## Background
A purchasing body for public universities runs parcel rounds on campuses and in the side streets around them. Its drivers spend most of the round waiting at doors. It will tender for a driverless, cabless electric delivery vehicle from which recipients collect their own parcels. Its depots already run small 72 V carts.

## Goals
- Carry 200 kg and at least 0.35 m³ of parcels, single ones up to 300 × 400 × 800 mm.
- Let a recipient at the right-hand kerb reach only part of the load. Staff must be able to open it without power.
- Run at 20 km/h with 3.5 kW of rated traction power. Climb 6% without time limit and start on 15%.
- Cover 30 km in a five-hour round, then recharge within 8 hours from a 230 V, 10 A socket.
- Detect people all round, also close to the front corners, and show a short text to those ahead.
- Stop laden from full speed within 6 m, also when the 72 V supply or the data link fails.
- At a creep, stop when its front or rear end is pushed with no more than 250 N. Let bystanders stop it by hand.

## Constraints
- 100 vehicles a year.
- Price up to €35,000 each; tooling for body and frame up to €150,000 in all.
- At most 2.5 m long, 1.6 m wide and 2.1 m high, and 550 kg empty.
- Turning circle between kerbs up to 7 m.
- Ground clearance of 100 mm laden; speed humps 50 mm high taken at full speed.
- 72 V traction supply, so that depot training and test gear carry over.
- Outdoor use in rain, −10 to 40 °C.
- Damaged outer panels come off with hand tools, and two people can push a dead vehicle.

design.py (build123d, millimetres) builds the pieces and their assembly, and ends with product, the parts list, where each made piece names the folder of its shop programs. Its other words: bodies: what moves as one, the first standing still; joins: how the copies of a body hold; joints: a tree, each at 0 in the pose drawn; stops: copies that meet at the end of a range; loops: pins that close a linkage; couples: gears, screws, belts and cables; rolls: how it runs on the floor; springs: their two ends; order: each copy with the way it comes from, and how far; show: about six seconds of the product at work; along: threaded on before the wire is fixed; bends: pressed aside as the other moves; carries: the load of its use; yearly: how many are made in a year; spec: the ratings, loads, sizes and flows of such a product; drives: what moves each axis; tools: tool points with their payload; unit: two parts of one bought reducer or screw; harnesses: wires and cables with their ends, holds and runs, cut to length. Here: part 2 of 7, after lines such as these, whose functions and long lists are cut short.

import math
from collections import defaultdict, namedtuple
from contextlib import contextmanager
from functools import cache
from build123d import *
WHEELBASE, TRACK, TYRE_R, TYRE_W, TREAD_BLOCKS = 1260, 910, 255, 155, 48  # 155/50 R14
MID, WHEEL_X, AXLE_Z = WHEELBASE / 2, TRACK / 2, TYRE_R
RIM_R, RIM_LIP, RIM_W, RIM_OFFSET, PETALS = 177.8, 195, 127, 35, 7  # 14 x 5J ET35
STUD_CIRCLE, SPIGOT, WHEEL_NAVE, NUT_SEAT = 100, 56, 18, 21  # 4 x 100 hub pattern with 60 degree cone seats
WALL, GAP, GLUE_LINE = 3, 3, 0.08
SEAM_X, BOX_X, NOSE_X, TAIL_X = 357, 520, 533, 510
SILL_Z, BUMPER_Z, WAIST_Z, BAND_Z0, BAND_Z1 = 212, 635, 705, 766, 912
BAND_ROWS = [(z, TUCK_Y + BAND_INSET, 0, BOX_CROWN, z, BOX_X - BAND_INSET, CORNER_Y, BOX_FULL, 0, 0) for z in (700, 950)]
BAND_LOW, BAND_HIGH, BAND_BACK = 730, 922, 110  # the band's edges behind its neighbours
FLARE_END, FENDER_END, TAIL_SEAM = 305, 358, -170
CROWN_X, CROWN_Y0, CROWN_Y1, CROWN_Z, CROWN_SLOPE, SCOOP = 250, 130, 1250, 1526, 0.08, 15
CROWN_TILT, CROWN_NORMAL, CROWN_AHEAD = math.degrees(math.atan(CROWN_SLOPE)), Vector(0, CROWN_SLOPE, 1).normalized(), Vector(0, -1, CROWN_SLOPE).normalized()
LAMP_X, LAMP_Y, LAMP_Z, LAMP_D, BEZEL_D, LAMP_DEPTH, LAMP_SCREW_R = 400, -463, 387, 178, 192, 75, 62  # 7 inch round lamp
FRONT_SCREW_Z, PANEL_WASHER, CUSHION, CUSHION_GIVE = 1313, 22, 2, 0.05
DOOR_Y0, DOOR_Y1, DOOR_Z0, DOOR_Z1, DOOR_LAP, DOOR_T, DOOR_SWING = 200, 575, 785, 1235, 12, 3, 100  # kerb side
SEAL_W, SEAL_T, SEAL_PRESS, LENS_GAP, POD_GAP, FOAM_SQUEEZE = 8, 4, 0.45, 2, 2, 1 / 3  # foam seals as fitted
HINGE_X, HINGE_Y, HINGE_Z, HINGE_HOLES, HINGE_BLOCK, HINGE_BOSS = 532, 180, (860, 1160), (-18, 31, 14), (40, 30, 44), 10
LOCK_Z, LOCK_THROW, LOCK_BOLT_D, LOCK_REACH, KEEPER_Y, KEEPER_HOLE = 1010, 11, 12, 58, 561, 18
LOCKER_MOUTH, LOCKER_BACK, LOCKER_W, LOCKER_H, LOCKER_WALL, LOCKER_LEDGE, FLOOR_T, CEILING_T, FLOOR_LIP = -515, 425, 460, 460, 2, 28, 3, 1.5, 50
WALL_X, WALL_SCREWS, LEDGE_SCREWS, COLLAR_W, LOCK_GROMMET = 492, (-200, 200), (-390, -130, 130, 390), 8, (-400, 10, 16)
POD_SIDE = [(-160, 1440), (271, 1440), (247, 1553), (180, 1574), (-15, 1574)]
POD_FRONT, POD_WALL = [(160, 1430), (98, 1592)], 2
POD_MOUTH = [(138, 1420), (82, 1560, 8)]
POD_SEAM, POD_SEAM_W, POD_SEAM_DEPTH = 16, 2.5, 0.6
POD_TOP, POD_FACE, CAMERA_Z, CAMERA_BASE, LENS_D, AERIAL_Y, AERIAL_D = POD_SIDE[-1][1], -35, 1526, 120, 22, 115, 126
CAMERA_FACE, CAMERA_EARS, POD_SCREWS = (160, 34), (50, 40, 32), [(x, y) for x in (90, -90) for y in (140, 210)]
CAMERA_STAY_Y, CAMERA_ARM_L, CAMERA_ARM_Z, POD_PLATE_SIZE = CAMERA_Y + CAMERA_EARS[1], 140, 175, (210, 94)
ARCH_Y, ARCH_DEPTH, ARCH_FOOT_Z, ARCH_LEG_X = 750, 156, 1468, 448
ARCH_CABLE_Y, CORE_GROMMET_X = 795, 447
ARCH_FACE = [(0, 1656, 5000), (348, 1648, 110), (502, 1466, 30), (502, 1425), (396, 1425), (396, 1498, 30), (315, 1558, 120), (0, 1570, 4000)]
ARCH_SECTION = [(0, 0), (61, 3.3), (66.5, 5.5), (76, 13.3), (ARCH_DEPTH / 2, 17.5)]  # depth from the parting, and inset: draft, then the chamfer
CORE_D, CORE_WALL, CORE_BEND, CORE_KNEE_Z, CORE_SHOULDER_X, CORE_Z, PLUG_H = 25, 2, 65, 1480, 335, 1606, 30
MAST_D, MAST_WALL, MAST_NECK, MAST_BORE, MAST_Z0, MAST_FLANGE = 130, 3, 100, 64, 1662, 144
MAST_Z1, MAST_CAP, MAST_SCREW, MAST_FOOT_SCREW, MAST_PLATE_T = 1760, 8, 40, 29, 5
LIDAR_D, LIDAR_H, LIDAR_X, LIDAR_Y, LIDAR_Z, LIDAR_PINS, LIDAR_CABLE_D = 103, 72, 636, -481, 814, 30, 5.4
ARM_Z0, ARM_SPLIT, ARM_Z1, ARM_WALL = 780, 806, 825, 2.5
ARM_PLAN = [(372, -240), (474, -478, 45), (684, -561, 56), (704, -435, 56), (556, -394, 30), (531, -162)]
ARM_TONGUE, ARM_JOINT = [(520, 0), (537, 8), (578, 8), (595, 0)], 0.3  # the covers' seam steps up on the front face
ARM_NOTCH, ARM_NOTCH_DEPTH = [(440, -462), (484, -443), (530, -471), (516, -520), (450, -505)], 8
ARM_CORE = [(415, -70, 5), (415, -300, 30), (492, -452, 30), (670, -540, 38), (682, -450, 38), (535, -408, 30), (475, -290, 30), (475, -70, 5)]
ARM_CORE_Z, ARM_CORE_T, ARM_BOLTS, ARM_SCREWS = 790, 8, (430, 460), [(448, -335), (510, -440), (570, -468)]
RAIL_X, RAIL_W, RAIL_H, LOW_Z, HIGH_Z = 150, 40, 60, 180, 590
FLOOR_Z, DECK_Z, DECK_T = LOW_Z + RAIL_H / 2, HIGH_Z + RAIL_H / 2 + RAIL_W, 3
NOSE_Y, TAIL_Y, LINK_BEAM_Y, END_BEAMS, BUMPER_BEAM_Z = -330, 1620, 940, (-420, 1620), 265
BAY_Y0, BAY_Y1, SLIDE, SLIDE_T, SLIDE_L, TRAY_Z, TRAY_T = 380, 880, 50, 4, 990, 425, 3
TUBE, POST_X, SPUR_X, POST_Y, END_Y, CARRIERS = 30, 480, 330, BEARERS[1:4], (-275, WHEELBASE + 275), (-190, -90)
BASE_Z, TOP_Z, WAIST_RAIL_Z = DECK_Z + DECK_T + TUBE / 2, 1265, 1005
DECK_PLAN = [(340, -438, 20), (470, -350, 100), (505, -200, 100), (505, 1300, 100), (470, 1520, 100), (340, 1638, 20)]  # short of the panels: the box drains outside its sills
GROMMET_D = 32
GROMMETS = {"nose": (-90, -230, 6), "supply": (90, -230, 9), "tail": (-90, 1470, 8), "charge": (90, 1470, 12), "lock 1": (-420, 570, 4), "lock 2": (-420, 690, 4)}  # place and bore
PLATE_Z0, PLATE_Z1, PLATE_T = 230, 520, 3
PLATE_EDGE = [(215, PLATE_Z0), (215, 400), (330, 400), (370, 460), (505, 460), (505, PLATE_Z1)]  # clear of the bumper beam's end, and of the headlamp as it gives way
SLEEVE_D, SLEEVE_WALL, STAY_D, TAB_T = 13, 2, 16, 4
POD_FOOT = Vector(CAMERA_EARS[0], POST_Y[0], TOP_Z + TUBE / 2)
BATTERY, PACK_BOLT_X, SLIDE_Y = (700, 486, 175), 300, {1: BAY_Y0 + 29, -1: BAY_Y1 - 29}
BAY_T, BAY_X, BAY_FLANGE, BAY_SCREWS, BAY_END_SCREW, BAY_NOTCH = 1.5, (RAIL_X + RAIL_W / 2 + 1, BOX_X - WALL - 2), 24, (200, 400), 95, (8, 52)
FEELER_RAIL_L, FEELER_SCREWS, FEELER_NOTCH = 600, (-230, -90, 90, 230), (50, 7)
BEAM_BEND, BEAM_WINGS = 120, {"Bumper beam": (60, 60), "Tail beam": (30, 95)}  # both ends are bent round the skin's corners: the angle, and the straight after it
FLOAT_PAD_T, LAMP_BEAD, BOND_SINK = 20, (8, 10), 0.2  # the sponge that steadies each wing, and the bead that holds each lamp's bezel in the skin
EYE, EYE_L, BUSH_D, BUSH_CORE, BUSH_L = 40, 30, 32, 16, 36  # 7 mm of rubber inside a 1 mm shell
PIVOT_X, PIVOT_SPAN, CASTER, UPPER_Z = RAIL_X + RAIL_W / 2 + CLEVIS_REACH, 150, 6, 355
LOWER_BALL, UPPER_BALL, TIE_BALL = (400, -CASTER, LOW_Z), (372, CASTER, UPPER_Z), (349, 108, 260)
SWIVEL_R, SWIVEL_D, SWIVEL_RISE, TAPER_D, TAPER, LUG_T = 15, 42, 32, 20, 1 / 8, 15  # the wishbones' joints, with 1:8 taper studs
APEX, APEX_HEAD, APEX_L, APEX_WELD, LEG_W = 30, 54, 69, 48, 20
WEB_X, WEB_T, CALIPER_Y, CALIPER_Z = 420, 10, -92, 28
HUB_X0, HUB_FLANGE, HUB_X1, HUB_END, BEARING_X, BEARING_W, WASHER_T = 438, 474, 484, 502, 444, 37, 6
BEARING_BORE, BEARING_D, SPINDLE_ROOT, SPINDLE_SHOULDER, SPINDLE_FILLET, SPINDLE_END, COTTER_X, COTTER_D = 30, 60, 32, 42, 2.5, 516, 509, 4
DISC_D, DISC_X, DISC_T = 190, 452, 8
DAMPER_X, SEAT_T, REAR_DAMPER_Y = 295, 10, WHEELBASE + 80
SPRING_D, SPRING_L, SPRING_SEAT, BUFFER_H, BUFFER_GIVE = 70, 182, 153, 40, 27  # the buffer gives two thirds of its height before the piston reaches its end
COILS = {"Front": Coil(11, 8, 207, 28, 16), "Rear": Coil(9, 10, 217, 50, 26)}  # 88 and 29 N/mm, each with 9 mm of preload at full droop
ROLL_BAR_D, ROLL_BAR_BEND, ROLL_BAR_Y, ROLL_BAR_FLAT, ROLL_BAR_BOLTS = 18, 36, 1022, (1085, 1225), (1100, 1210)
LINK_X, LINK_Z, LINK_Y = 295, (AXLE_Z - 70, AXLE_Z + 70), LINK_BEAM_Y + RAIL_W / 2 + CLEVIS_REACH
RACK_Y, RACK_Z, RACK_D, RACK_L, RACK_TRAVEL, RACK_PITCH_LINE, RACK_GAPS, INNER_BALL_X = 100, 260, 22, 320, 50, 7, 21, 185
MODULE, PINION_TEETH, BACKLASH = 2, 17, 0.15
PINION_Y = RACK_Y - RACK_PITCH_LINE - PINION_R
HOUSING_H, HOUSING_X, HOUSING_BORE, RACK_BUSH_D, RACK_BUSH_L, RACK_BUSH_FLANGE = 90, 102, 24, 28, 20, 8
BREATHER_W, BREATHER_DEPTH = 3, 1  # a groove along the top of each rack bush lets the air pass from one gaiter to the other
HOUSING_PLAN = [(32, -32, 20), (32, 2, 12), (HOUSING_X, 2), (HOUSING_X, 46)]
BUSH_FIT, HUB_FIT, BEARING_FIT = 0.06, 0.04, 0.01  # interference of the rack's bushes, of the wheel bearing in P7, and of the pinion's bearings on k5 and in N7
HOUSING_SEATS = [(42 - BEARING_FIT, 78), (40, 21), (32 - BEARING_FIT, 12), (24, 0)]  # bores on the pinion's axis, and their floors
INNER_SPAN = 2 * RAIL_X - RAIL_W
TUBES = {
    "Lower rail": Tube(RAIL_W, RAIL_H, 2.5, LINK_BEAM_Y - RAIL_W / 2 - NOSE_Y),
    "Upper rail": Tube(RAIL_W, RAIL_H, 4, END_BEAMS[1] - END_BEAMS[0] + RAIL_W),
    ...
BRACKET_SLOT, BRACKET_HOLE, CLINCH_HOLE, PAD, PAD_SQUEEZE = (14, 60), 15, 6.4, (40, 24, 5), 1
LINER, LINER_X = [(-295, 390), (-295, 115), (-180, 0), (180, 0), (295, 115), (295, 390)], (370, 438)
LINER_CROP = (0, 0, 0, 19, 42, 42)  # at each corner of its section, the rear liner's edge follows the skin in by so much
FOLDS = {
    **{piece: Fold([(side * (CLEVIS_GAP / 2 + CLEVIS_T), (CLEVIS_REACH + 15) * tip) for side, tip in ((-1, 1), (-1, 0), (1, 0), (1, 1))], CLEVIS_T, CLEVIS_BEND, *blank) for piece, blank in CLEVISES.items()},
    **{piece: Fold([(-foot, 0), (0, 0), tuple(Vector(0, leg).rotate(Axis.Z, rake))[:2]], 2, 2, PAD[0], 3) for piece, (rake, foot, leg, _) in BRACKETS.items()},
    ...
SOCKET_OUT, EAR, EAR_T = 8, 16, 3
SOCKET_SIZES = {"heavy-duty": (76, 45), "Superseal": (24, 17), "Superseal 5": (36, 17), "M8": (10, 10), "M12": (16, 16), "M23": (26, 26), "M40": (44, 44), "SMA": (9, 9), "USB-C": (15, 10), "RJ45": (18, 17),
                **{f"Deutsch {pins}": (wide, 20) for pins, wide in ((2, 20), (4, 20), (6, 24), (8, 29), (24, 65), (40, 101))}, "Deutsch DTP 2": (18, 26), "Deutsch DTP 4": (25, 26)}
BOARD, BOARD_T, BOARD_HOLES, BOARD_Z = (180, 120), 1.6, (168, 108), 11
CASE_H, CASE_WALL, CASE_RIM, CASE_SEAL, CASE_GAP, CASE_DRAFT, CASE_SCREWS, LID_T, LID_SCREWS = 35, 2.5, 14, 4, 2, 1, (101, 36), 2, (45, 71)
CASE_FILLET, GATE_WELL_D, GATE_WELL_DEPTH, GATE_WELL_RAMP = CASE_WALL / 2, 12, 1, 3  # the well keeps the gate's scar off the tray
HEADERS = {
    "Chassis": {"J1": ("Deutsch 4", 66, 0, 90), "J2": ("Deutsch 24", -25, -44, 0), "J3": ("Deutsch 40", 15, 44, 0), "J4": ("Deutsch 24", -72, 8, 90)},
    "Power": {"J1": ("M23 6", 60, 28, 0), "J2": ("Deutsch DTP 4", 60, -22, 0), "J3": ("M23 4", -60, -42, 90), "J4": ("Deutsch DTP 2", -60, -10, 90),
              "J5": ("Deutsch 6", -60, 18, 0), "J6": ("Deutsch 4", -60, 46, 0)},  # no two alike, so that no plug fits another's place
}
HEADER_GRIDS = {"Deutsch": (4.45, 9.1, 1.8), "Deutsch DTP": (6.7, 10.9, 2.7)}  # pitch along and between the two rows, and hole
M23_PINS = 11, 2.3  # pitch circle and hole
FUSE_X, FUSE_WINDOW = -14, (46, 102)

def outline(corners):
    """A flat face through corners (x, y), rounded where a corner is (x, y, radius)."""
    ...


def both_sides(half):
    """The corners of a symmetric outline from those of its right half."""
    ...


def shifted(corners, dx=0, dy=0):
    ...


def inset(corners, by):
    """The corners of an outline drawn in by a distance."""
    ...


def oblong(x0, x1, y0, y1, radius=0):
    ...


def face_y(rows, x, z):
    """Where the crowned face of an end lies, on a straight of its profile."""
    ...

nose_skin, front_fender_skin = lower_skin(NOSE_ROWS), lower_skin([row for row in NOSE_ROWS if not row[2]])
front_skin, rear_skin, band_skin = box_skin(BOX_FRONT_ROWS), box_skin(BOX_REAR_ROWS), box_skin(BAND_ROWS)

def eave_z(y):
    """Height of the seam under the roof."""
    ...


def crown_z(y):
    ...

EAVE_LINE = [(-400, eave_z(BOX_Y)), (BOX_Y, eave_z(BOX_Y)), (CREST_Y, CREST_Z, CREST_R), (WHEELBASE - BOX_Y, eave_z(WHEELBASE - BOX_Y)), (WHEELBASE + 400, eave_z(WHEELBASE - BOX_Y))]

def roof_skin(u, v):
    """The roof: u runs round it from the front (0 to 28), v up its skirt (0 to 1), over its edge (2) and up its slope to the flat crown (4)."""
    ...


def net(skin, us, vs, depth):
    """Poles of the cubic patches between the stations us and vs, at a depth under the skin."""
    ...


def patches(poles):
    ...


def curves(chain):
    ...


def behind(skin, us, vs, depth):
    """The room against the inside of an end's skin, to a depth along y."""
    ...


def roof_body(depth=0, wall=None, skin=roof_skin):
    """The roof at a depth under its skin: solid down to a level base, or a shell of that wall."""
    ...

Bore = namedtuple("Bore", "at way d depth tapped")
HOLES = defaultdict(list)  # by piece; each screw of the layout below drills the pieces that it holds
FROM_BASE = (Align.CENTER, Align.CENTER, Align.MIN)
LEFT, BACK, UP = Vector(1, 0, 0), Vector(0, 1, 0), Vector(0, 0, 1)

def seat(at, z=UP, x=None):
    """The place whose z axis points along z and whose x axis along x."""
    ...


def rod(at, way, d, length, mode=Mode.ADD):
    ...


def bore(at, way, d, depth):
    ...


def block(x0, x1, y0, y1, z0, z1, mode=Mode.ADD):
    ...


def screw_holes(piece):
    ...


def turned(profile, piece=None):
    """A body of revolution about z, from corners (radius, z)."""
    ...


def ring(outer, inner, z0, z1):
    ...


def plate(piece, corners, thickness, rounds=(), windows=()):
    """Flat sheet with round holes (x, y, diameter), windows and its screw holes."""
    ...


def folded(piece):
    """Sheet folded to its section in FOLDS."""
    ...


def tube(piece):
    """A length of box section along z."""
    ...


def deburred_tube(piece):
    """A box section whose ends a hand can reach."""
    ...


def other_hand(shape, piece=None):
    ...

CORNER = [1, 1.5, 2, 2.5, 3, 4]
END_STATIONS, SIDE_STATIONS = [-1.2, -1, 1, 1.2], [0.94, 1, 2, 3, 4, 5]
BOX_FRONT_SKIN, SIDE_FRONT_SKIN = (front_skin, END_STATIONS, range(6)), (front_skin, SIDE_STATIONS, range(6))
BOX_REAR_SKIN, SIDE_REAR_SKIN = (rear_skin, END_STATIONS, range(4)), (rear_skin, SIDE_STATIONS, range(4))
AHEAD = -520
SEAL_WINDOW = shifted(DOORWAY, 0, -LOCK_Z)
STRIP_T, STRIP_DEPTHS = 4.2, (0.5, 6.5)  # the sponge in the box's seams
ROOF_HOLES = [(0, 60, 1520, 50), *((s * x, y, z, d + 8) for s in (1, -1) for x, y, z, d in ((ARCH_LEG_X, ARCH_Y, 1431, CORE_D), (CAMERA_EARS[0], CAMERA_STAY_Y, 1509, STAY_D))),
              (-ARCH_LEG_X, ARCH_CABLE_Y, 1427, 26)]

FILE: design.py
@cache
def make_skirt():
    return plate("Skirt", oblong(0, MID - FENDER_END - 1.5 * GAP, SILL_Z, WAIST_Z, 2), WALL)


@cache
def make_battery_hatch():
    return plate("Battery hatch", oblong(FENDER_END + GAP, WHEELBASE - FENDER_END - GAP, SILL_Z, WAIST_Z, 2), WALL)


def make_roof():
    with BuildPart() as part:
        add(roof_body(0, WALL))
        with BuildSketch(Plane.YZ):
            add(outline([*EAVE_LINE, (WHEELBASE + 400, 1600), (-400, 1600)]))
        extrude(amount=600, both=True, mode=Mode.INTERSECT)
        for *at, d in ROOF_HOLES:
            bore(Vector(at) - CROWN_NORMAL * 15, CROWN_NORMAL, d, 30)
        screw_holes("Roof")
    return part.part


def unsqueezed(gap):
    return gap / (1 - FOAM_SQUEEZE)


def make_door():
    return plate("Door", inset(SEAL_WINDOW, -DOOR_LAP), DOOR_T)


def make_door_seal():
    """Its lip, drawn folded, presses with 30 N a metre: 50 N on the door, and half of that on the bolt."""
    with BuildPart() as part:
        extrude(outline(inset(SEAL_WINDOW, -SEAL_W)), amount=SEAL_T + SEAL_PRESS)
        with BuildSketch(Plane.XY.offset(1.5)):
            add(outline(inset(SEAL_WINDOW, -SEAL_W)))
            add(outline(inset(SEAL_WINDOW, -1.5)), mode=Mode.SUBTRACT)
        extrude(amount=SEAL_T - 2.5, mode=Mode.SUBTRACT)
        extrude(outline(SEAL_WINDOW), amount=SEAL_T + SEAL_PRESS, mode=Mode.SUBTRACT)
    return part.part


def make_locker_collar():
    """Closes the gap between a locker's mouth and the skin"""
    half = LOCKER_H / 2 - LOCKER_WALL - 0.5
    mouth = oblong(POST_Y[0] + TUBE / 2, MID - TUBE / 2, -half, half)
    return plate("Locker collar", inset([corner[:2] for corner in mouth], -COLLAR_W), BOX_X - WALL - WALL_X, windows=[mouth])


BEAD_X, COWL = (320, 340), (15, 8)


def make_cowl_strip():
    """Shuts the slot between the hood and the band's window, so that rain runs off at its ends."""
    x, (depth, height) = SEAM_X - GAP / 2, COWL
    edge, middle = (face_y(BAND_ROWS, at, BAND_Z0) + GLUE_LINE for at in (x, 0))
    with BuildPart() as part:
        with BuildSketch(Plane.XY.offset(BAND_Z0)):
            with BuildLine():
                for out in (0, depth):
                    Bezier((-x, edge - out), (0, 2 * middle - edge - out), (x, edge - out))
                for end in (x, -x):
                    Line((end, edge), (end, edge - depth))
            make_face()
        extrude(amount=height, dir=-UP)
    return part.part


def make_glazing_bead():
    post = END_Y[0] - TUBE / 2
    with BuildPart() as part:
        extrude(outline([*((x, post) for x in BEAD_X), *((x, face_y(BAND_ROWS, x, BAND_Z0) + WALL - 0.5) for x in BEAD_X[::-1])]), amount=(BAND_HIGH - BAND_LOW) / 2 - 5, both=True)
    return part.part


def seam_strip(skin, z0, z1):
    """Sponge in an upright seam of the box, drawn about the seam's middle"""
    outer, inner = ([Vector(p.Y, p.Z) for p in net(skin[0], (1, 2), skin[2], depth)[0]] for depth in STRIP_DEPTHS)
    with BuildPart() as part:
        with BuildSketch(Plane.YZ):
            with BuildLine():
                for poles in [*curves(outer), *curves(inner), (outer[0], inner[0]), (outer[-1], inner[-1])]:
                    Bezier(*poles)
            make_face()
            add(outline(oblong(AHEAD, 0, z0, z1)), mode=Mode.INTERSECT)
        extrude(amount=STRIP_T / 2, both=True)
    return part.part


def make_front_strip():
    return seam_strip(BOX_FRONT_SKIN, BAND_Z1, EAVE_LINE[0][1] - STRIP_T)


def make_rear_strip():
    return seam_strip(BOX_REAR_SKIN, WAIST_Z + GAP, EAVE_LINE[-1][1] - STRIP_T)


def make_side_strip():
    with BuildPart() as part:
        block(*(BOX_X - depth for depth in STRIP_DEPTHS), -STRIP_T / 2, STRIP_T / 2, WAIST_Z + GAP, eave_z(MID) - STRIP_T)
    return part.part


def make_eave_strip():
    with BuildPart() as part:
        add(roof_body(STRIP_DEPTHS[0], STRIP_DEPTHS[1] - STRIP_DEPTHS[0]))
        with BuildSketch(Plane.YZ):
            add(outline([*EAVE_LINE, *shifted(EAVE_LINE[::-1], 0, -STRIP_T)]))
        extrude(amount=600, both=True, mode=Mode.INTERSECT)
    return part.part


# ---- Roof gear and sensor arms

def pod_body(depth):
    """The pod at a depth under its skin, with its mouth."""
    with BuildPart() as part:
        with BuildSketch(Plane.YZ):
            add(outline(inset(POD_SIDE, depth)))
        extrude(amount=200, both=True)
        with BuildSketch(Plane.XZ):
            add(outline(inset(both_sides(POD_FRONT), depth)))
        extrude(amount=400, both=True, mode=Mode.INTERSECT)
        fillet([e for e in part.edges() if e.center().Z > POD_SIDE[0][1] + 10], 8 - depth)
        with BuildSketch(Plane.XZ.offset(-POD_FACE - depth)):
            add(outline(inset(both_sides(POD_MOUTH), -depth)))
        extrude(amount=150, mode=Mode.SUBTRACT)
    return part.part


def pod_seam():
    """The groove behind the frame of the pod's mouth."""
    foot, top = (Vector(*corner) for corner in (POD_SIDE[0], POD_SIDE[-1]))
    slope = [tuple(foot)[:2], tuple(top * 2 - foot)[:2]]
    with BuildPart() as part:
        with BuildSketch(Plane.YZ):
            add(outline([*shifted(slope, POD_SEAM), *shifted(slope[::-1], POD_SEAM + POD_SEAM_W)]))
        extrude(amount=200, both=True)
        with BuildSketch(Plane.XZ):
            add(outline(inset(both_sides(POD_MOUTH), -POD_WALL)))
        extrude(amount=400, both=True, mode=Mode.SUBTRACT)
        add(pod_body(POD_SEAM_DEPTH), mode=Mode.SUBTRACT)
    return part.part


def make_pod():
    with BuildPart() as part:
        add(pod_body(0))
        add(pod_body(POD_WALL), mode=Mode.SUBTRACT)
        add(pod_seam(), mode=Mode.SUBTRACT)
        for side in (1, -1):
            bore((side * CAMERA_BASE / 2, POD_FACE - 1, CAMERA_Z), BACK, LENS_D + 2, POD_WALL + 2)
        bore((0, AERIAL_Y, POD_TOP), -UP, 20, POD_WALL)
        add(roof_body(-POD_GAP), mode=Mode.SUBTRACT)
        with BuildPart():  # the bosses stand on the roof, and set the squeeze of the strip
            for x, y in POD_SCREWS:
                rod((x, y, crown_z(y) + 0.1), CROWN_NORMAL, 11, 80)
            add(pod_body(POD_WALL / 2), mode=Mode.INTERSECT)
        screw_holes("Pod")
    return part.part


def make_pod_strip():
    with BuildPart() as part:
        add(pod_body(0))
        add(pod_body(5), mode=Mode.SUBTRACT)
        add(roof_body(-unsqueezed(POD_GAP), unsqueezed(POD_GAP)), mode=Mode.INTERSECT)
    return part.part


def make_lens_gasket():
    w, h = CAMERA_FACE
    return plate("Lens gasket", oblong(-w / 2, w / 2, -h / 2, h / 2, 4), unsqueezed(LENS_GAP), [(side * CAMERA_BASE / 2, 0, LENS_D) for side in (1, -1)])


def arch_body(depth, below=0):
    """Half of the arch at a depth under its skin, lying on its parting."""
    lean = ARCH_SECTION[1][1] / ARCH_SECTION[1][0]
    levels = inset([*ARCH_SECTION, (ARCH_DEPTH / 2, 40), (0, 40)], depth)[1:-2]
    with BuildPart() as part:
        for z, by in ((-below, depth - below * lean), *levels):
            with BuildSketch(Plane.XY.offset(z)):
                add(outline(inset(shifted(both_sides(ARCH_FACE), 0, -ARCH_FOOT_Z), by)))
        loft(ruled=True)
    return part.part


def make_arch_shell():
    with BuildPart() as part:
        add(arch_body(0))
        add(arch_body(WALL, 1), mode=Mode.SUBTRACT)
        split(bisect_by=Plane.ZX, keep=Keep.TOP)
        bore((0, CORE_Z - ARCH_FOOT_Z, 0), BACK, MAST_NECK + 1, 100)
    return part.part


@cache
def make_arch_foot_left():
    x0, x1, half = ARCH_FACE[4][0] - 2, ARCH_FACE[3][0] + 1, ARCH_DEPTH / 2 + 1
    plan = [(x0, ARCH_Y - half, 8), (x1 - 16, ARCH_Y - half, 8), (x1, ARCH_Y - half + 30, 8), (x1, ARCH_Y + half, 8), (x0, ARCH_Y + half, 8)]
    with BuildPart() as part:
        with BuildSketch(Plane.XY.offset(ARCH_FOOT_Z)):
            add(outline(plan))
        extrude(amount=-90)
        with BuildSketch(Plane.XY.offset(ARCH_FOOT_Z - WALL)):
            add(outline(inset(plan, 5)))
        extrude(amount=-90, mode=Mode.SUBTRACT)
        bore((CORE_GROMMET_X, ARCH_Y, ARCH_FOOT_Z), -UP, GROMMET_D, WALL)
        block(x1 - 20, x1, ARCH_Y + 20, ARCH_Y + 26, ARCH_FOOT_Z - WALL / 2, ARCH_FOOT_Z, Mode.SUBTRACT)  # drains the mast and the arch onto the roof
        add(roof_body(-2 * GLUE_LINE), mode=Mode.SUBTRACT)
    return part.part


def make_arch_foot_right():
    return other_hand(make_arch_foot_left(), "Arch foot right")


CORE_FOOT_Z = TOP_Z + TUBE / 2 + PLUG_H
CORE_LINE = both_sides([(ARCH_LEG_X, CORE_FOOT_Z), (ARCH_LEG_X, CORE_KNEE_Z), (CORE_SHOULDER_X, CORE_Z)])
MAST_PLATE_Z = CORE_Z + CORE_D / 2
MAST_SPIGOT, MAST_RISE = MAST_D / 2 - MAST_WALL - 0.2, MAST_Z0 - MAST_PLATE_Z - MAST_PLATE_T
MAST_FOOT = [(MAST_BORE / 2, 0), (MAST_NECK / 2 - 1, 0), (MAST_NECK / 2, 1), (MAST_NECK / 2, MAST_RISE - 6), (MAST_FLANGE / 2, MAST_RISE - 6), (MAST_FLANGE / 2, MAST_RISE - 3),
             (MAST_FLANGE / 2 - 3, MAST_RISE), (MAST_SPIGOT, MAST_RISE), (MAST_SPIGOT, MAST_RISE + 5), (MAST_SPIGOT - 1, MAST_RISE + 6), (MAST_BORE / 2, MAST_RISE + 6)]
MAST_LID = [(0, -16), (MAST_SPIGOT - 1, -16), (MAST_SPIGOT, -15), (MAST_SPIGOT, 0), (MAST_D / 2, 0), (MAST_D / 2, MAST_CAP - 3), (MAST_D / 2 - 3, MAST_CAP), (0, MAST_CAP)]
SEAT_H = LIDAR_Z - ARM_CORE_Z - ARM_CORE_T
LIDAR_SEAT = [(0, 0), (38.5, 0), (39, 0.5), (39, SEAT_H - 0.5), (38.5, SEAT_H), (0, SEAT_H)]
MAST_PORT_Z = 1700


def make_arch_core():
    with BuildPart() as part:
        with BuildLine(Plane.XZ) as path:
            FilletPolyline(*CORE_LINE, radius=CORE_BEND)
        with BuildSketch(Plane((ARCH_LEG_X, 0, CORE_FOOT_Z))):
            Circle(CORE_D / 2)
            Circle(CORE_D / 2 - CORE_WALL, mode=Mode.SUBTRACT)
        sweep(path=path.wire())
    return part.part


def make_core_plug():
    with BuildPart() as part:
        rod((0, 0, 0), UP, CORE_D, PLUG_H)
        screw_holes("Core plug")
    return part.part


def make_mast_plate():
    return plate("Mast plate", oblong(-50, 50, -50, 50, 30), MAST_PLATE_T, [(0, 0, MAST_BORE)])


def make_mast_foot():
    return turned(MAST_FOOT, "Mast foot")


def make_mast():
    return turned(oblong(MAST_D / 2 - MAST_WALL, MAST_D / 2, 0, MAST_Z1 - MAST_Z0), "Mast")


def make_mast_cap():
    return turned(MAST_LID, "Mast cap")


def make_lidar_seat():
    return turned(LIDAR_SEAT, "Lidar seat")


def make_arm_core():
    return plate("Arm core", ARM_CORE, ARM_CORE_T)


def arm_body(levels):
    """The arm's plan, lofted through levels (z, inset)."""
    with BuildPart() as part:
        for z, by in levels:
            with BuildSketch(Plane.XY.offset(z)):
                add(outline(inset(ARM_PLAN, by)))
        loft(ruled=True)
    return part.part


def band_room():
    """What lies behind the band's corner, with a gap to the arm's covers."""
    edge = [Vector(column[0].X, column[0].Y) for column in net(band_skin, SIDE_STATIONS, range(2), -1.5)]
    with BuildPart() as part:
        with BuildSketch():
            with BuildLine():
                for poles in curves(edge):
                    Bezier(*poles)
                Polyline(edge[-1], (0, 0), edge[0])
            make_face()
        extrude(amount=1000, both=True)
    return part.part


def under_arm_seam(z):
    """What lies under the seam between the arm's covers."""
    with BuildPart() as part:
        block(0, 1000, -1000, 0, 0, z)
        with BuildSketch(Plane.XZ.offset(-LIDAR_Y)):
            add(outline(shifted(ARM_TONGUE, 0, z)))
        extrude(amount=100)
    return part.part


def arm_notch(depth):
    """The notch in the top of the elbow, at a depth under its skin."""
    with BuildPart() as part:
        with BuildSketch(Plane.XY.offset(ARM_Z1)):
            add(outline(inset(ARM_NOTCH, -1.5 * depth)))
        extrude(amount=-ARM_NOTCH_DEPTH - depth, taper=45)
    return part.part


@cache
def arm_tray():
    with BuildPart() as part:
        add(arm_body([(ARM_Z0, 14), (ARM_Z0 + 16, 0), (ARM_Z1, 0)]))
        add(arm_body([(ARM_Z0 + ARM_WALL, 15), (ARM_Z0 + 17, ARM_WALL), (ARM_Z1, ARM_WALL)]), mode=Mode.SUBTRACT)
        add(under_arm_seam(ARM_SPLIT), mode=Mode.INTERSECT)
        for x, y in ARM_SCREWS:
            rod((x, y, ARM_Z0 + 1), UP, 15, ARM_CORE_Z - ARM_Z0 - 1)
            bore((x, y, ARM_Z0), UP, 9.5, 5)
        add(band_room(), mode=Mode.SUBTRACT)
    return part.part


@cache
def arm_lid():
    with BuildPart() as part:
        add(arm_body([(ARM_Z0, 0), (ARM_Z1 - 7, 0), (ARM_Z1, 6)]))
        add(arm_notch(0), mode=Mode.SUBTRACT)
        with BuildPart(mode=Mode.SUBTRACT):
            add(arm_body([(ARM_Z0, ARM_WALL), (ARM_Z1 - 8, ARM_WALL), (ARM_Z1 - ARM_WALL, 7.2)]))
            add(arm_notch(ARM_WALL), mode=Mode.SUBTRACT)
        add(under_arm_seam(ARM_SPLIT + ARM_JOINT), mode=Mode.SUBTRACT)
        for x, y in ARM_SCREWS:
            rod((x, y, ARM_CORE_Z + ARM_CORE_T), UP, 11, ARM_Z1 - ARM_CORE_Z - ARM_CORE_T - 1)
        bore((LIDAR_X, LIDAR_Y, ARM_SPLIT), UP, LIDAR_D + 1, 40)
        add(band_room(), mode=Mode.SUBTRACT)
    return part.part


def make_arm_tray_left():
    with BuildPart() as part:
        add(arm_tray())
        screw_holes("Arm tray left")
    return part.part


def make_arm_tray_right():
    return other_hand(arm_tray(), "Arm tray right")


def make_arm_lid_left():
    with BuildPart() as part:
        add(arm_lid())
        screw_holes("Arm lid left")
    return part.part


def make_arm_lid_right():
    return other_hand(arm_lid(), "Arm lid right")


BEZEL_FLOOR = -LAMP_DEPTH - WALL
BEZEL_INSIDE = [(0, -LAMP_DEPTH), (LAMP_D / 2 + 1.6, -LAMP_DEPTH, 2), (BEZEL_D / 2 - 3.6, 0, 1)]
BEZEL_OUTSIDE = [(BEZEL_D / 2, 0), (BEZEL_D / 2 - 2, BEZEL_FLOOR, 5)]
HOLES["Lamp bezel"].append(Bore((0, 0, -LAMP_DEPTH), (0, 0, -1), 32, WALL, False))


def make_lamp_bezel():
    return turned([*BEZEL_INSIDE, *BEZEL_OUTSIDE, (0, BEZEL_FLOOR)], "Lamp bezel")


@cache
def make_lamp_bead_left():
    """Laid round the bezel on the inside of the skin"""
    wall, (width, depth) = [corner[:2] for corner in BEZEL_OUTSIDE], LAMP_BEAD
    with BuildPart() as part:
        with Locations(seat((LAMP_X, LAMP_Y, LAMP_Z), -BACK)):
            add(turned([*wall, *shifted(wall[::-1], width)]))
        add(behind(nose_skin, [0.7, *CORNER], range(2, 16), depth), mode=Mode.INTERSECT)
    return part.part


def make_lamp_bead_right():
    return other_hand(make_lamp_bead_left())


# ---- Frames and sheet work

def make_lower_rail():
    return deburred_tube("Lower rail")


def make_upper_rail():
    return tube("Upper rail")


def make_upright():
    return tube("Upright")


def make_cross_tie():
    return tube("Cross tie")


def make_link_beam():
    return deburred_tube("Link beam")


def make_brace():
    return tube("Brace")


def make_deck_bearer():
    return tube("Deck bearer")


def make_end_beam():
    return tube("End beam")


def beam_line(piece, out=0):
    """Half a bent beam in plan, at a distance outside its centre line: the corner of its bend with the radius, and its end."""
    (angle, straight), radius = BEAM_WINGS[piece], BEAM_BEND + out
    tangent = radius * math.tan(math.radians(angle) / 2)
    knee = Vector(TUBES[piece].length / 2 + tangent, -out)
    end = knee + LEFT.rotate(Axis.Z, angle) * (tangent + straight)
    return [(knee.X, knee.Y, radius), (end.X, end.Y)]


def bent_beam(piece):
    w, h, wall, *_ = TUBES[piece]
    knee, end = (corner[:2] for corner in beam_line(piece))
    with BuildPart() as part:
        with BuildLine() as path:
            FilletPolyline(*both_sides([end, knee]), radius=BEAM_BEND)
        with BuildSketch(Plane(seat(end, Vector(knee) - Vector(end), UP))):
            RectangleRounded(h, w, 1.5 * wall)
            RectangleRounded(h - 2 * wall, w - 2 * wall, 0.5 * wall, mode=Mode.SUBTRACT)
        sweep(path=path.wire())
        screw_holes(piece)
    return part.part


def make_bumper_beam():
    return bent_beam("Bumper beam")


def make_tail_beam():
    return bent_beam("Tail beam")


def make_bumper_stub():
    return tube("Bumper stub")


def make_sill_rail():
    return tube("Sill rail")


def make_cant_rail():
    return tube("Cant rail")


def make_cross_rail():
    return tube("Cross rail")


def make_arch_rail():
    return tube("Arch rail")


def make_spur_rail():
    return tube("Spur rail")


def make_end_rail():
    return tube("End rail")


def make_waist_rail():
    return tube("Waist rail")


def make_side_post():
    return tube("Side post")


def make_end_post():
    return tube("End post")


def make_carrier_stub():
    return tube("Carrier stub")


def make_arm_carrier():
    return tube("Arm carrier")


def make_lower_leg():
    return tube("Lower leg")


def make_upper_leg():
    return tube("Upper leg")


def make_trailing_link():
    return tube("Trailing link")


def make_lower_link():
    return tube("Lower link")


def make_lateral_rod():
    return tube("Lateral rod")


def make_slide_rail():
    with BuildPart() as part:
        with BuildSketch():
            add(outline([(0, 0), (SLIDE, 0), (SLIDE, SLIDE_T), (SLIDE_T, SLIDE_T), (SLIDE_T, SLIDE), (0, SLIDE)]))
        extrude(amount=SLIDE_L / 2, both=True)
        screw_holes("Slide rail")
    return part.part


STAY_FEET = {"Roof stay nose": (0, -318), "Roof stay front": (387, -231), "Roof stay crest": (434, 204), "Roof stay rear": (387, 1450)}


@cache
def stay_line(piece):
    """A roof stay leans so as to meet the roof squarely: its foot, its direction and its length."""
    foot = Vector(*STAY_FEET[piece], TOP_Z + TUBE / 2 + TAB_T)
    slope = Shell(patches(net(roof_skin, range(-1, 15), (2, 3, 4), WALL)))
    length, head, _ = slope.distance_to_with_closest_points(foot)
    return foot, (head - foot).normalized(), length - CUSHION


def roof_stay(piece):
    _, way, length = stay_line(piece)
    with BuildPart() as part:
        rod((0, 0, -STAY_D), UP, STAY_D, length + STAY_D)
        split(bisect_by=Plane((0, 0, 0), z_dir=(math.hypot(way.X, way.Y), 0, way.Z)), keep=Keep.TOP)
        screw_holes(piece)
    return part.part


def make_roof_stay_nose():
    return roof_stay("Roof stay nose")


def make_roof_stay_front():
    return roof_stay("Roof stay front")


def make_roof_stay_crest():
    return roof_stay("Roof stay crest")


def make_roof_stay_rear():
    return roof_stay("Roof stay rear")


CROWN = seat((0, CROWN_Y0, CROWN_Z), CROWN_NORMAL)
CAMERA_ROOT = POD_FOOT + CROWN_NORMAL * CAMERA_ARM_Z + CROWN_AHEAD * (TUBE / 2)
CAMERA_FOOT = Plane(CAMERA_ROOT, z_dir=CROWN_NORMAL).offset(TUBES["Camera arm"].h / 2).intersect(Axis((POD_FOOT.X, CAMERA_STAY_Y, 0), UP))
CAMERA_STAY_L = CAMERA_Z + CAMERA_EARS[2] - EAR_T - CAMERA_FOOT.Z


def make_pod_post():
    return tube("Pod post")


def make_pod_plate():
    wide, long = POD_PLATE_SIZE
    return plate("Pod plate", oblong(-wide / 2, wide / 2, 0, long, 8), TAB_T)


def make_camera_arm():
    return tube("Camera arm")


def make_camera_stay():
    with BuildPart() as part:
        rod((0, 0, -STAY_D), UP, STAY_D, CAMERA_STAY_L + STAY_D)
        split(bisect_by=Plane((0, 0, 0), z_dir=(CROWN_SLOPE, 0, 1)), keep=Keep.TOP)
        screw_holes("Camera stay")
    return part.part


def make_short_sleeve():
    return ring(SLEEVE_D, SLEEVE_D - 2 * SLEEVE_WALL, 0, TUBE)


def make_long_sleeve():
    return ring(SLEEVE_D, SLEEVE_D - 2 * SLEEVE_WALL, 0, RAIL_W)


def make_stay_tab():
    return plate("Stay tab", oblong(-15, 58, -15, 15, 6), TAB_T)


def make_steering_plate():
    return plate("Steering plate", oblong(-INNER_SPAN / 2, INNER_SPAN / 2, NOSE_Y, CASTER + PIVOT_SPAN + RAIL_W / 2, 3), 4)


def make_lamp_plate():
    return plate("Lamp plate", [(*corner, 10) for corner in ((RAIL_X - 15, PLATE_Z1), (RAIL_X - 15, PLATE_Z0), *PLATE_EDGE)], PLATE_T)


def make_deck():
    return plate("Deck", both_sides(DECK_PLAN), DECK_T, [(x, y, GROMMET_D) for x, y, _ in GROMMETS.values()])


def make_undertray():
    return plate("Undertray", oblong(-RAIL_X - RAIL_W / 2, RAIL_X + RAIL_W / 2, NOSE_Y, LINK_BEAM_Y - RAIL_W / 2, 10), 2)


def bracket_slot():
    with BuildSketch() as slot:
        with Locations((-sum(BRACKET_SLOT) / 2, 0)):
            SlotCenterToCenter(BRACKET_SLOT[1] - BRACKET_SLOT[0], 5.5)
    return slot.sketch


def slotted(piece):
    with BuildPart() as part:
        add(folded(piece))
        extrude(bracket_slot(), amount=FOLDS[piece].t, mode=Mode.SUBTRACT)
    return part.part


HOLES["Panel bracket"].append(Bore((0, 0, BRACKET_HOLE), (-1, 0, 0), CLINCH_HOLE, 2, False))


def make_panel_bracket():
    return slotted("Panel bracket")


def make_wing_bracket():
    return folded("Wing bracket")


def make_fender_bracket():
    return slotted("Fender bracket")


def make_corner_bracket():
    return slotted("Corner bracket")


def make_raked_bracket():
    return slotted("Raked bracket")


def make_hood_bracket():
    return folded("Hood bracket")


def make_panel_tab():
    return folded("Panel tab")


def make_clevis():
    return folded("Clevis")


def make_rail_clevis():
    return folded("Rail clevis")


def make_door_keeper():
    return folded("Door keeper")


def make_door_pull():
    return folded("Door pull")


def make_locker_floor():
    return folded("Locker floor")


def make_floor_bearer():
    return folded("Floor bearer")


def make_locker_ceiling():
    return folded("Locker ceiling")


def make_electrical_tray():
    return folded("Electrical tray")


def make_front_liner():
    return folded("Front liner")


def liner_crops(side):
    crops, edge = [], FOLDS["Rear liner left"].width / 2
    for leg, (a, b) in enumerate(zip(LINER_CROP, LINER_CROP[1:])):
        length = math.dist(LINER[leg], LINER[leg + 1])
        ramp = [(10, edge - a), (length - 10, edge - b)] * (a != b)
        crops += [(leg, [(x, side * y) for x, y in ((-3, edge - a), *ramp, (length + 3, edge - b), (length + 3, edge + 1), (-3, edge + 1))])] * (b > 0)
    return crops


# What is cut from the edges of folded sheets: the leg, and an outline measured along it and across.
HINGE_NOTCH = oblong(-HINGE_BLOCK[2] / 2 - 6, HINGE_BLOCK[2] / 2 + 6, -BOX_X, WALL - BOX_X + HINGE_BLOCK[0] + 6, 3)
CROPS = defaultdict(list, {"Rear liner left": liner_crops(1), "Rear liner right": liner_crops(-1), "Bulkhead": [(1, shifted(HINGE_NOTCH, LOCKER_H / 2 + z - LOCK_Z)) for z in HINGE_Z]})
BAY_WALL_X = (INNER_SPAN / 2 + BAY_X[1]) / 2
CROPS["Bay wall"] = [(0, oblong(-5, HIGH_Z + RAIL_H / 2 + 1 - FLOOR_Z, BAY_WALL_X - BAY_X[0], BAY_WALL_X, 3))]

CROPS["Strip rail"] = [(leg, shifted(oblong(-5, reach, -FEELER_NOTCH[0] / 2, FEELER_NOTCH[0] / 2, 2), 0, side * RAIL_X))  # under an end beam it straddles the upper rails
                       for side in (1, -1) for leg, reach in enumerate((-FOLDS["Strip rail"].line[0][0] - BAY_T, FEELER_NOTCH[1]))]


def cropped(piece):
    points = [Vector(x, 0, z) for x, z in FOLDS[piece].line]
    with BuildPart() as part:
        add(folded(piece))
        for leg, corners in CROPS[piece]:
            along = (points[leg + 1] - points[leg]).normalized()
            with BuildSketch(Plane(points[leg], x_dir=along, z_dir=along.cross(BACK))):
                add(outline(corners))
            extrude(amount=6, both=True, mode=Mode.SUBTRACT)
    return part.part


def make_rear_liner_left():
    return cropped("Rear liner left")


def make_rear_liner_right():
    return cropped("Rear liner right")


def make_bay_wall():
    return cropped("Bay wall")


def make_bay_front():
    return folded("Bay front")


def make_bay_back():
    return folded("Bay back")


def make_bay_floor():
    """Its corners are notched for the skirts' feet, and drain the bay."""
    (x0, x1), (deep, wide), half = BAY_X, BAY_NOTCH, (BAY_Y1 - BAY_Y0) / 2
    end = [(x0, half, 3), (x1 - deep, half, 3), (x1 - deep, half - wide, 2), (x1, half - wide, 3)]
    return plate("Bay floor", [*((x, MID - y, r) for x, y, r in end), *((x, MID + y, r) for x, y, r in end[::-1])], BAY_T, [(PACK_BOLT_X, y, 24) for y in SLIDE_Y.values()])


def make_strip_rail():
    return cropped("Strip rail")


def make_divider():
    return folded("Divider")


def make_bulkhead():
    return cropped("Bulkhead")


def make_hinge_block():
    with BuildPart() as part:
        Box(*HINGE_BLOCK)
        screw_holes("Hinge block")
    return part.part


def header_holes(plug):
    """From pin 1: x, y and diameter."""
    series, _, count = plug.rpartition(" ")
    if series == "M23":
        return [(*tuple(Vector(-M23_PINS[0] / 2, 0).rotate(Axis.Z, -360 * (k + 0.5) / int(count)))[:2], M23_PINS[1]) for k in range(int(count))]
    (pitch, rows, d), columns = HEADER_GRIDS[series], int(count) // 2
    return [((k - (columns - 1) / 2) * pitch, row * rows / 2, d) for row in (1, -1) for k in range(columns)]


def circuit_board(name):
    with BuildPart() as part:
        with BuildSketch():
            Rectangle(*BOARD)
            with GridLocations(*BOARD_HOLES, 2, 2):
                Circle(1.6, mode=Mode.SUBTRACT)
            for plug, x, y, turn in HEADERS[name].values():
                holes = header_holes(plug)
                with Locations(Pos(x, y) * Rot(0, 0, turn)), Locations(*(hole[:2] for hole in holes)):
                    Circle(holes[0][2] / 2, mode=Mode.SUBTRACT)
        extrude(amount=BOARD_T)
    return part.part


def make_chassis_board():
    return circuit_board("Chassis")


def make_power_board():
    return circuit_board("Power")


def about(size, radius, x=0, y=0):
    return oblong(x - size[0] / 2, x + size[0] / 2, y - size[1] / 2, y + size[1] / 2, radius)


CASE_INSIDE, FUSE_PORT = inset(about(BOARD, 1), -2), about(FUSE_WINDOW, 6, FUSE_X)


def make_board_case():
    top, flange = Plane.XY.offset(CASE_H), CASE_GAP + CASE_WALL
    with BuildPart() as part:
        for width, depth in ((CASE_WALL, CASE_H), (CASE_RIM, flange)):
            extrude(top * outline(inset(CASE_INSIDE, -width)), amount=-depth, taper=CASE_DRAFT)
        underside, under_flange, _ = part.faces().filter_by(Plane.XY).sort_by(Axis.Z)
        fillet(under_flange.inner_wires()[0].edges(), CASE_FILLET)
        fillet(underside.edges(), CASE_FILLET + CASE_WALL)
        for (x, y), depth, (along, across) in ((CASE_SCREWS, CASE_H, (1, 0)), (LID_SCREWS, 13, (0, 1))):
            with BuildSketch(top):
                with GridLocations(2 * x, 2 * y, 2, 2):
                    Circle(4.9)
            extrude(amount=-depth, taper=CASE_DRAFT / 2)
            with BuildSketch(top):  # ribs from the bosses to the wall, ending above its rounded foot
                with GridLocations(2 * x - 10 * along, 2 * y - 10 * across, 2, 2):
                    Rectangle(CASE_WALL + 4 * along, CASE_WALL + 4 * across)
            extrude(amount=-min(depth, CASE_H - 2 * CASE_WALL), taper=CASE_DRAFT / 2)
        for width, depth in ((CASE_SEAL + 0.1, CASE_GAP), (0, CASE_H - CASE_WALL)):
            extrude(top * outline(inset(CASE_INSIDE, -width)), amount=-depth, taper=CASE_DRAFT, mode=Mode.SUBTRACT)
        fillet(part.faces(Select.LAST).sort_by(Axis.Z)[0].edges(), CASE_FILLET)
        for z, mode in ((CASE_WALL, Mode.ADD), (0, Mode.SUBTRACT)):  # the floor rises over the gate's well, so that its wall stays even
            with Locations((0, 0, z)):
                Cone(GATE_WELL_D / 2 + GATE_WELL_RAMP, GATE_WELL_D / 2, GATE_WELL_DEPTH, align=FROM_BASE, mode=mode)
        with GridLocations(*BOARD_HOLES, 2, 2):
            Cone(3.7, 3.5, BOARD_Z, align=FROM_BASE)
        with GridLocations(2 * CASE_SCREWS[0], 2 * CASE_SCREWS[1], 2, 2):
            Cone(3.15, 2.8, CASE_H, align=FROM_BASE, mode=Mode.SUBTRACT)
        screw_holes("Board case")
    return part.part


def make_case_seal():
    return plate("Case seal", inset(CASE_INSIDE, -CASE_SEAL), unsqueezed(CASE_GAP), windows=[CASE_INSIDE])


def socket_size(plug):
    return SOCKET_SIZES.get(plug) or SOCKET_SIZES[plug.split()[0]]


def is_round(plug):
    return plug.startswith(("M", "SMA"))


def case_lid(board_, *windows):
    rounds = [(x, y, socket_size(plug)[0] + 1) for plug, x, y, _ in HEADERS[board_].values() if is_round(plug)]
    ports = [inset(about(socket_size(plug)[::-1 if turn else 1], 2, x, y), -0.5) for plug, x, y, turn in HEADERS[board_].values() if not is_round(plug)]
    return plate(f"{board_} lid", inset(CASE_INSIDE, -CASE_RIM), LID_T, rounds, [*ports, *windows])


def make_chassis_lid():
    return case_lid("Chassis")


def make_power_lid():
    return case_lid("Power", FUSE_PORT)


# ---- Suspension, hubs and steering

EYE_LEAD = 1


def eye_plan():
    with BuildSketch() as plan:
        Circle(EYE / 2)
        Rectangle(EYE / 2, EYE, align=(Align.MIN, Align.CENTER))
    return plan.sketch


def make_eye():
    """About its pivot; its flat, toward x, is welded to its arm."""
    with BuildPart() as part:
        extrude(eye_plan(), amount=EYE_L / 2, both=True)
        bore((0, 0, -EYE_L / 2), UP, BUSH_D, EYE_L)
        chamfer(part.faces().sort_by(Axis.Z)[-1].inner_wires()[0].edges(), EYE_LEAD)
    return part.part


def apex_plan():
    with BuildSketch() as plan:
        Circle(APEX_HEAD / 2)
        add(outline(oblong(-APEX_L, 0, -APEX / 2, APEX / 2, 3)))
        fillet([corner for corner in plan.vertices() if -APEX_HEAD / 2 < corner.X < 0], 10)
    return plan.sketch


def make_apex_block():
    """About its ball, x outboard."""
    with BuildPart() as part:
        extrude(apex_plan(), amount=APEX / 2, both=True)
        bore((0, 0, -APEX / 2), UP, SWIVEL_D, APEX)
    return part.part


def make_front_spring():
    return ring(SPRING_D, SPRING_D - 2 * COILS["Front"].wire, 0, SPRING_L)


def make_rear_spring():
    return ring(SPRING_D, SPRING_D - 2 * COILS["Rear"].wire, 0, SPRING_L)


def make_damper_seat():
    return plate("Damper seat", [(-28, -102, 3), (28, -46, 3), (28, 46, 3), (-28, 102, 3)], SEAT_T)


ROLL_FLAT_T, ROLL_FLAT_W, ROLL_BLEND = 0.4 * ROLL_BAR_D, 1.96 * ROLL_BAR_D, 1.2 * ROLL_BAR_D
ROLL_BAR_X = LINK_X - (RAIL_W + ROLL_FLAT_T) / 2


def make_anti_roll_bar():
    """Its flattened ends are bolted along the two lower links, which twist it as the body leans."""
    flat, tip = ROLL_BAR_FLAT
    with BuildPart() as part:
        with BuildLine() as path:
            FilletPolyline(*both_sides([(ROLL_BAR_X, flat - ROLL_BLEND), (ROLL_BAR_X, ROLL_BAR_Y)]), radius=ROLL_BAR_BEND)
        with BuildSketch(Plane(seat((ROLL_BAR_X, flat - ROLL_BLEND, 0), BACK))):
            Circle(ROLL_BAR_D / 2)
        sweep(path=path.wire())
        for x in (ROLL_BAR_X, -ROLL_BAR_X):
            with BuildSketch(Plane(seat((x, flat - ROLL_BLEND, 0), BACK))):
                Circle(ROLL_BAR_D / 2)
            with BuildSketch(Plane(seat((x, flat, 0), BACK))):
                Rectangle(ROLL_FLAT_T, ROLL_FLAT_W)
            loft(ruled=True)
            block(x - ROLL_FLAT_T / 2, x + ROLL_FLAT_T / 2, flat, tip, -ROLL_FLAT_W / 2, ROLL_FLAT_W / 2)
        screw_holes("Anti roll bar")
    return part.part


def make_knuckle_web():
    low, high = LOW_Z + SWIVEL_RISE - AXLE_Z - 5, UPPER_Z - SWIVEL_RISE - AXLE_Z + 10
    return plate("Knuckle web", [(-108, -44, 14), (-30, low, 10), (66, low, 20), (66, high, 20), (-30, high, 10), (-108, 44, 14)], WEB_T)


def lug_plan(ball):
    return [(WEB_X - ball[0], -26), (WEB_X - ball[0], 26), (-22, 26, 20), (-22, -26, 20)]


def lug(ball):
    """About its taper seat, x outboard."""
    with BuildPart() as part:
        extrude(outline(lug_plan(ball)), amount=LUG_T)
        Cone(TAPER_D / 2, (TAPER_D - TAPER * LUG_T) / 2, LUG_T, align=FROM_BASE, mode=Mode.SUBTRACT)
    return part.part


def make_lower_lug():
    return lug(LOWER_BALL)


def make_upper_lug():
    return lug(UPPER_BALL)


def make_steering_arm():
    x, y, _ = TIE_BALL
    return plate("Steering arm", [(WEB_X, 14), (WEB_X, 64), (x - 6, y + 25, 15), (x - 25, y - 6, 15), (WEB_X - 14, 14, 10)], WEB_T)


# Turned profiles (radius, place along the axle from the vehicle's middle).
SEAT_END = BEARING_X + BEARING_W - 0.5
SPINDLE = [(0, WEB_X - 1), (SPINDLE_ROOT / 2 - 1, WEB_X - 1), (SPINDLE_ROOT / 2 - 0.05, WEB_X), (SPINDLE_ROOT / 2 - 0.05, WEB_X + WEB_T), (SPINDLE_SHOULDER / 2, WEB_X + WEB_T), (SPINDLE_SHOULDER / 2, BEARING_X),
           (BEARING_BORE / 2, BEARING_X, SPINDLE_FILLET), (BEARING_BORE / 2, SEAT_END - 1), (BEARING_BORE / 2 - 1, SEAT_END), (8, SEAT_END, 1), (8, SPINDLE_END - 1.5), (6.5, SPINDLE_END), (0, SPINDLE_END)]
HOLES["Spindle"].append(Bore((8, 0, COTTER_X), (-1, 0, 0), COTTER_D, 16, False))
HUB_OUTSIDE = [(37, HUB_X0), (38, HUB_X0 + 1), (38, HUB_FLANGE - 2), (40, HUB_FLANGE), (63, HUB_FLANGE), (63, HUB_X1 - 1), (62, HUB_X1), (SPIGOT / 2 - 0.05, HUB_X1), (SPIGOT / 2 - 0.05, HUB_END - 1), (SPIGOT / 2 - 1, HUB_END)]
HUB_BORE, HUB_SEAT, CLIP_GROOVE, CLIP_T = 48, BEARING_D - HUB_FIT, 63, 2  # DIN 472 groove
HUB_INSIDE = [(HUB_BORE / 2, HUB_END), (HUB_BORE / 2, BEARING_X + BEARING_W), (HUB_SEAT / 2, BEARING_X + BEARING_W), (HUB_SEAT / 2, BEARING_X), (CLIP_GROOVE / 2, BEARING_X), (CLIP_GROOVE / 2, BEARING_X - CLIP_T - 0.15),
              (HUB_SEAT / 2, BEARING_X - CLIP_T - 0.15), (HUB_SEAT / 2, HUB_X0 + 1), (HUB_SEAT / 2 + 1, HUB_X0)]
DISC_FACE = WHEEL_X + RIM_OFFSET
DISC = [(64.5, DISC_X), (DISC_D / 2, DISC_X), (DISC_D / 2, DISC_X + DISC_T), (70, DISC_X + DISC_T), (70, DISC_FACE - 1), (69, DISC_FACE), (SPIGOT / 2 + 0.1, DISC_FACE), (SPIGOT / 2 + 0.1, HUB_X1 + 1), (SPIGOT / 2 + 1.1, HUB_X1), (64.5, HUB_X1)]
STUDS = [tuple(Vector(STUD_CIRCLE / 2, 0).rotate(Axis.Z, 45 + 90 * k))[:2] for k in range(4)]
HOLES["Hub"] += [Bore((x, y, HUB_X1), (0, 0, -1), 12, HUB_X1 - HUB_FLANGE, False) for x, y in STUDS]
HOLES["Brake disc"] += [Bore((x, y, DISC_FACE), (0, 0, -1), 12.5, DISC_FACE - HUB_X1, False) for x, y in STUDS]


def make_spindle():
    return turned(SPINDLE, "Spindle")


def make_hub():
    return turned(HUB_OUTSIDE + HUB_INSIDE, "Hub")


def make_brake_disc():
    return turned(DISC, "Brake disc")


RACK_AXIS = RACK_Y - PINION_Y, RACK_Z - FLOOR_Z


def make_rack_housing():
    with BuildPart() as part:
        with BuildSketch():
            add(outline(both_sides(HOUSING_PLAN)))
        extrude(amount=HOUSING_H)
        for d, floor in HOUSING_SEATS:
            bore((0, 0, floor), UP, d, HOUSING_H)
        for side in (1, -1):
            bore((side * HOUSING_X, *RACK_AXIS), -LEFT * side, HOUSING_BORE, HOUSING_X)
            bore((side * HOUSING_X, *RACK_AXIS), -LEFT * side, RACK_BUSH_D, RACK_BUSH_L + 1)
        screw_holes("Rack housing")
    return part.part


BUSH_INSIDE, BUSH_OUTSIDE, BUSH_RIM = RACK_D / 2 + BUSH_FIT, (RACK_BUSH_D + BUSH_FIT) / 2, 19  # pressing takes half of the bore's play
RACK_BUSH = [(BUSH_INSIDE, -RACK_BUSH_L), (RACK_BUSH_D / 2 - 0.5, -RACK_BUSH_L), (BUSH_OUTSIDE, 1 - RACK_BUSH_L), (BUSH_OUTSIDE, 0), (BUSH_RIM, 0), (BUSH_RIM, RACK_BUSH_FLANGE - 1),
             (BUSH_RIM - 1, RACK_BUSH_FLANGE), (BUSH_INSIDE + 0.5, RACK_BUSH_FLANGE), (BUSH_INSIDE, RACK_BUSH_FLANGE - 0.5)]
BREATHER_TOP = RACK_D / 2 + BREATHER_DEPTH
RACK_FLAT = (RACK_GAPS / 2 + 0.5) * math.pi * MODULE


def make_rack_bush():
    with BuildPart() as part:
        add(turned(RACK_BUSH))
        block(0, BREATHER_TOP, -BREATHER_W / 2, BREATHER_W / 2, -RACK_BUSH_L, RACK_BUSH_FLANGE, Mode.SUBTRACT)
    return part.part


def make_rack():
    pitch, flank_slope = math.pi * MODULE, math.tan(math.radians(20))
    gap = both_sides([(pitch / 4 - 1.25 * MODULE * flank_slope, 1.25 * MODULE - RACK_PITCH_LINE), (pitch / 4 + 1.5 * MODULE * flank_slope, -1.5 * MODULE - RACK_PITCH_LINE)])
    with BuildPart() as part:
        rod((-RACK_L / 2, 0, 0), LEFT, RACK_D, RACK_L)
        block(-RACK_FLAT, RACK_FLAT, -RACK_D, -RACK_PITCH_LINE - MODULE, -RACK_D, RACK_D, Mode.SUBTRACT)
        with BuildSketch():
            with GridLocations(pitch, 0, RACK_GAPS, 1):
                add(outline(gap))
        extrude(amount=RACK_D, both=True, mode=Mode.SUBTRACT)
        screw_holes("Rack")
    return part.part
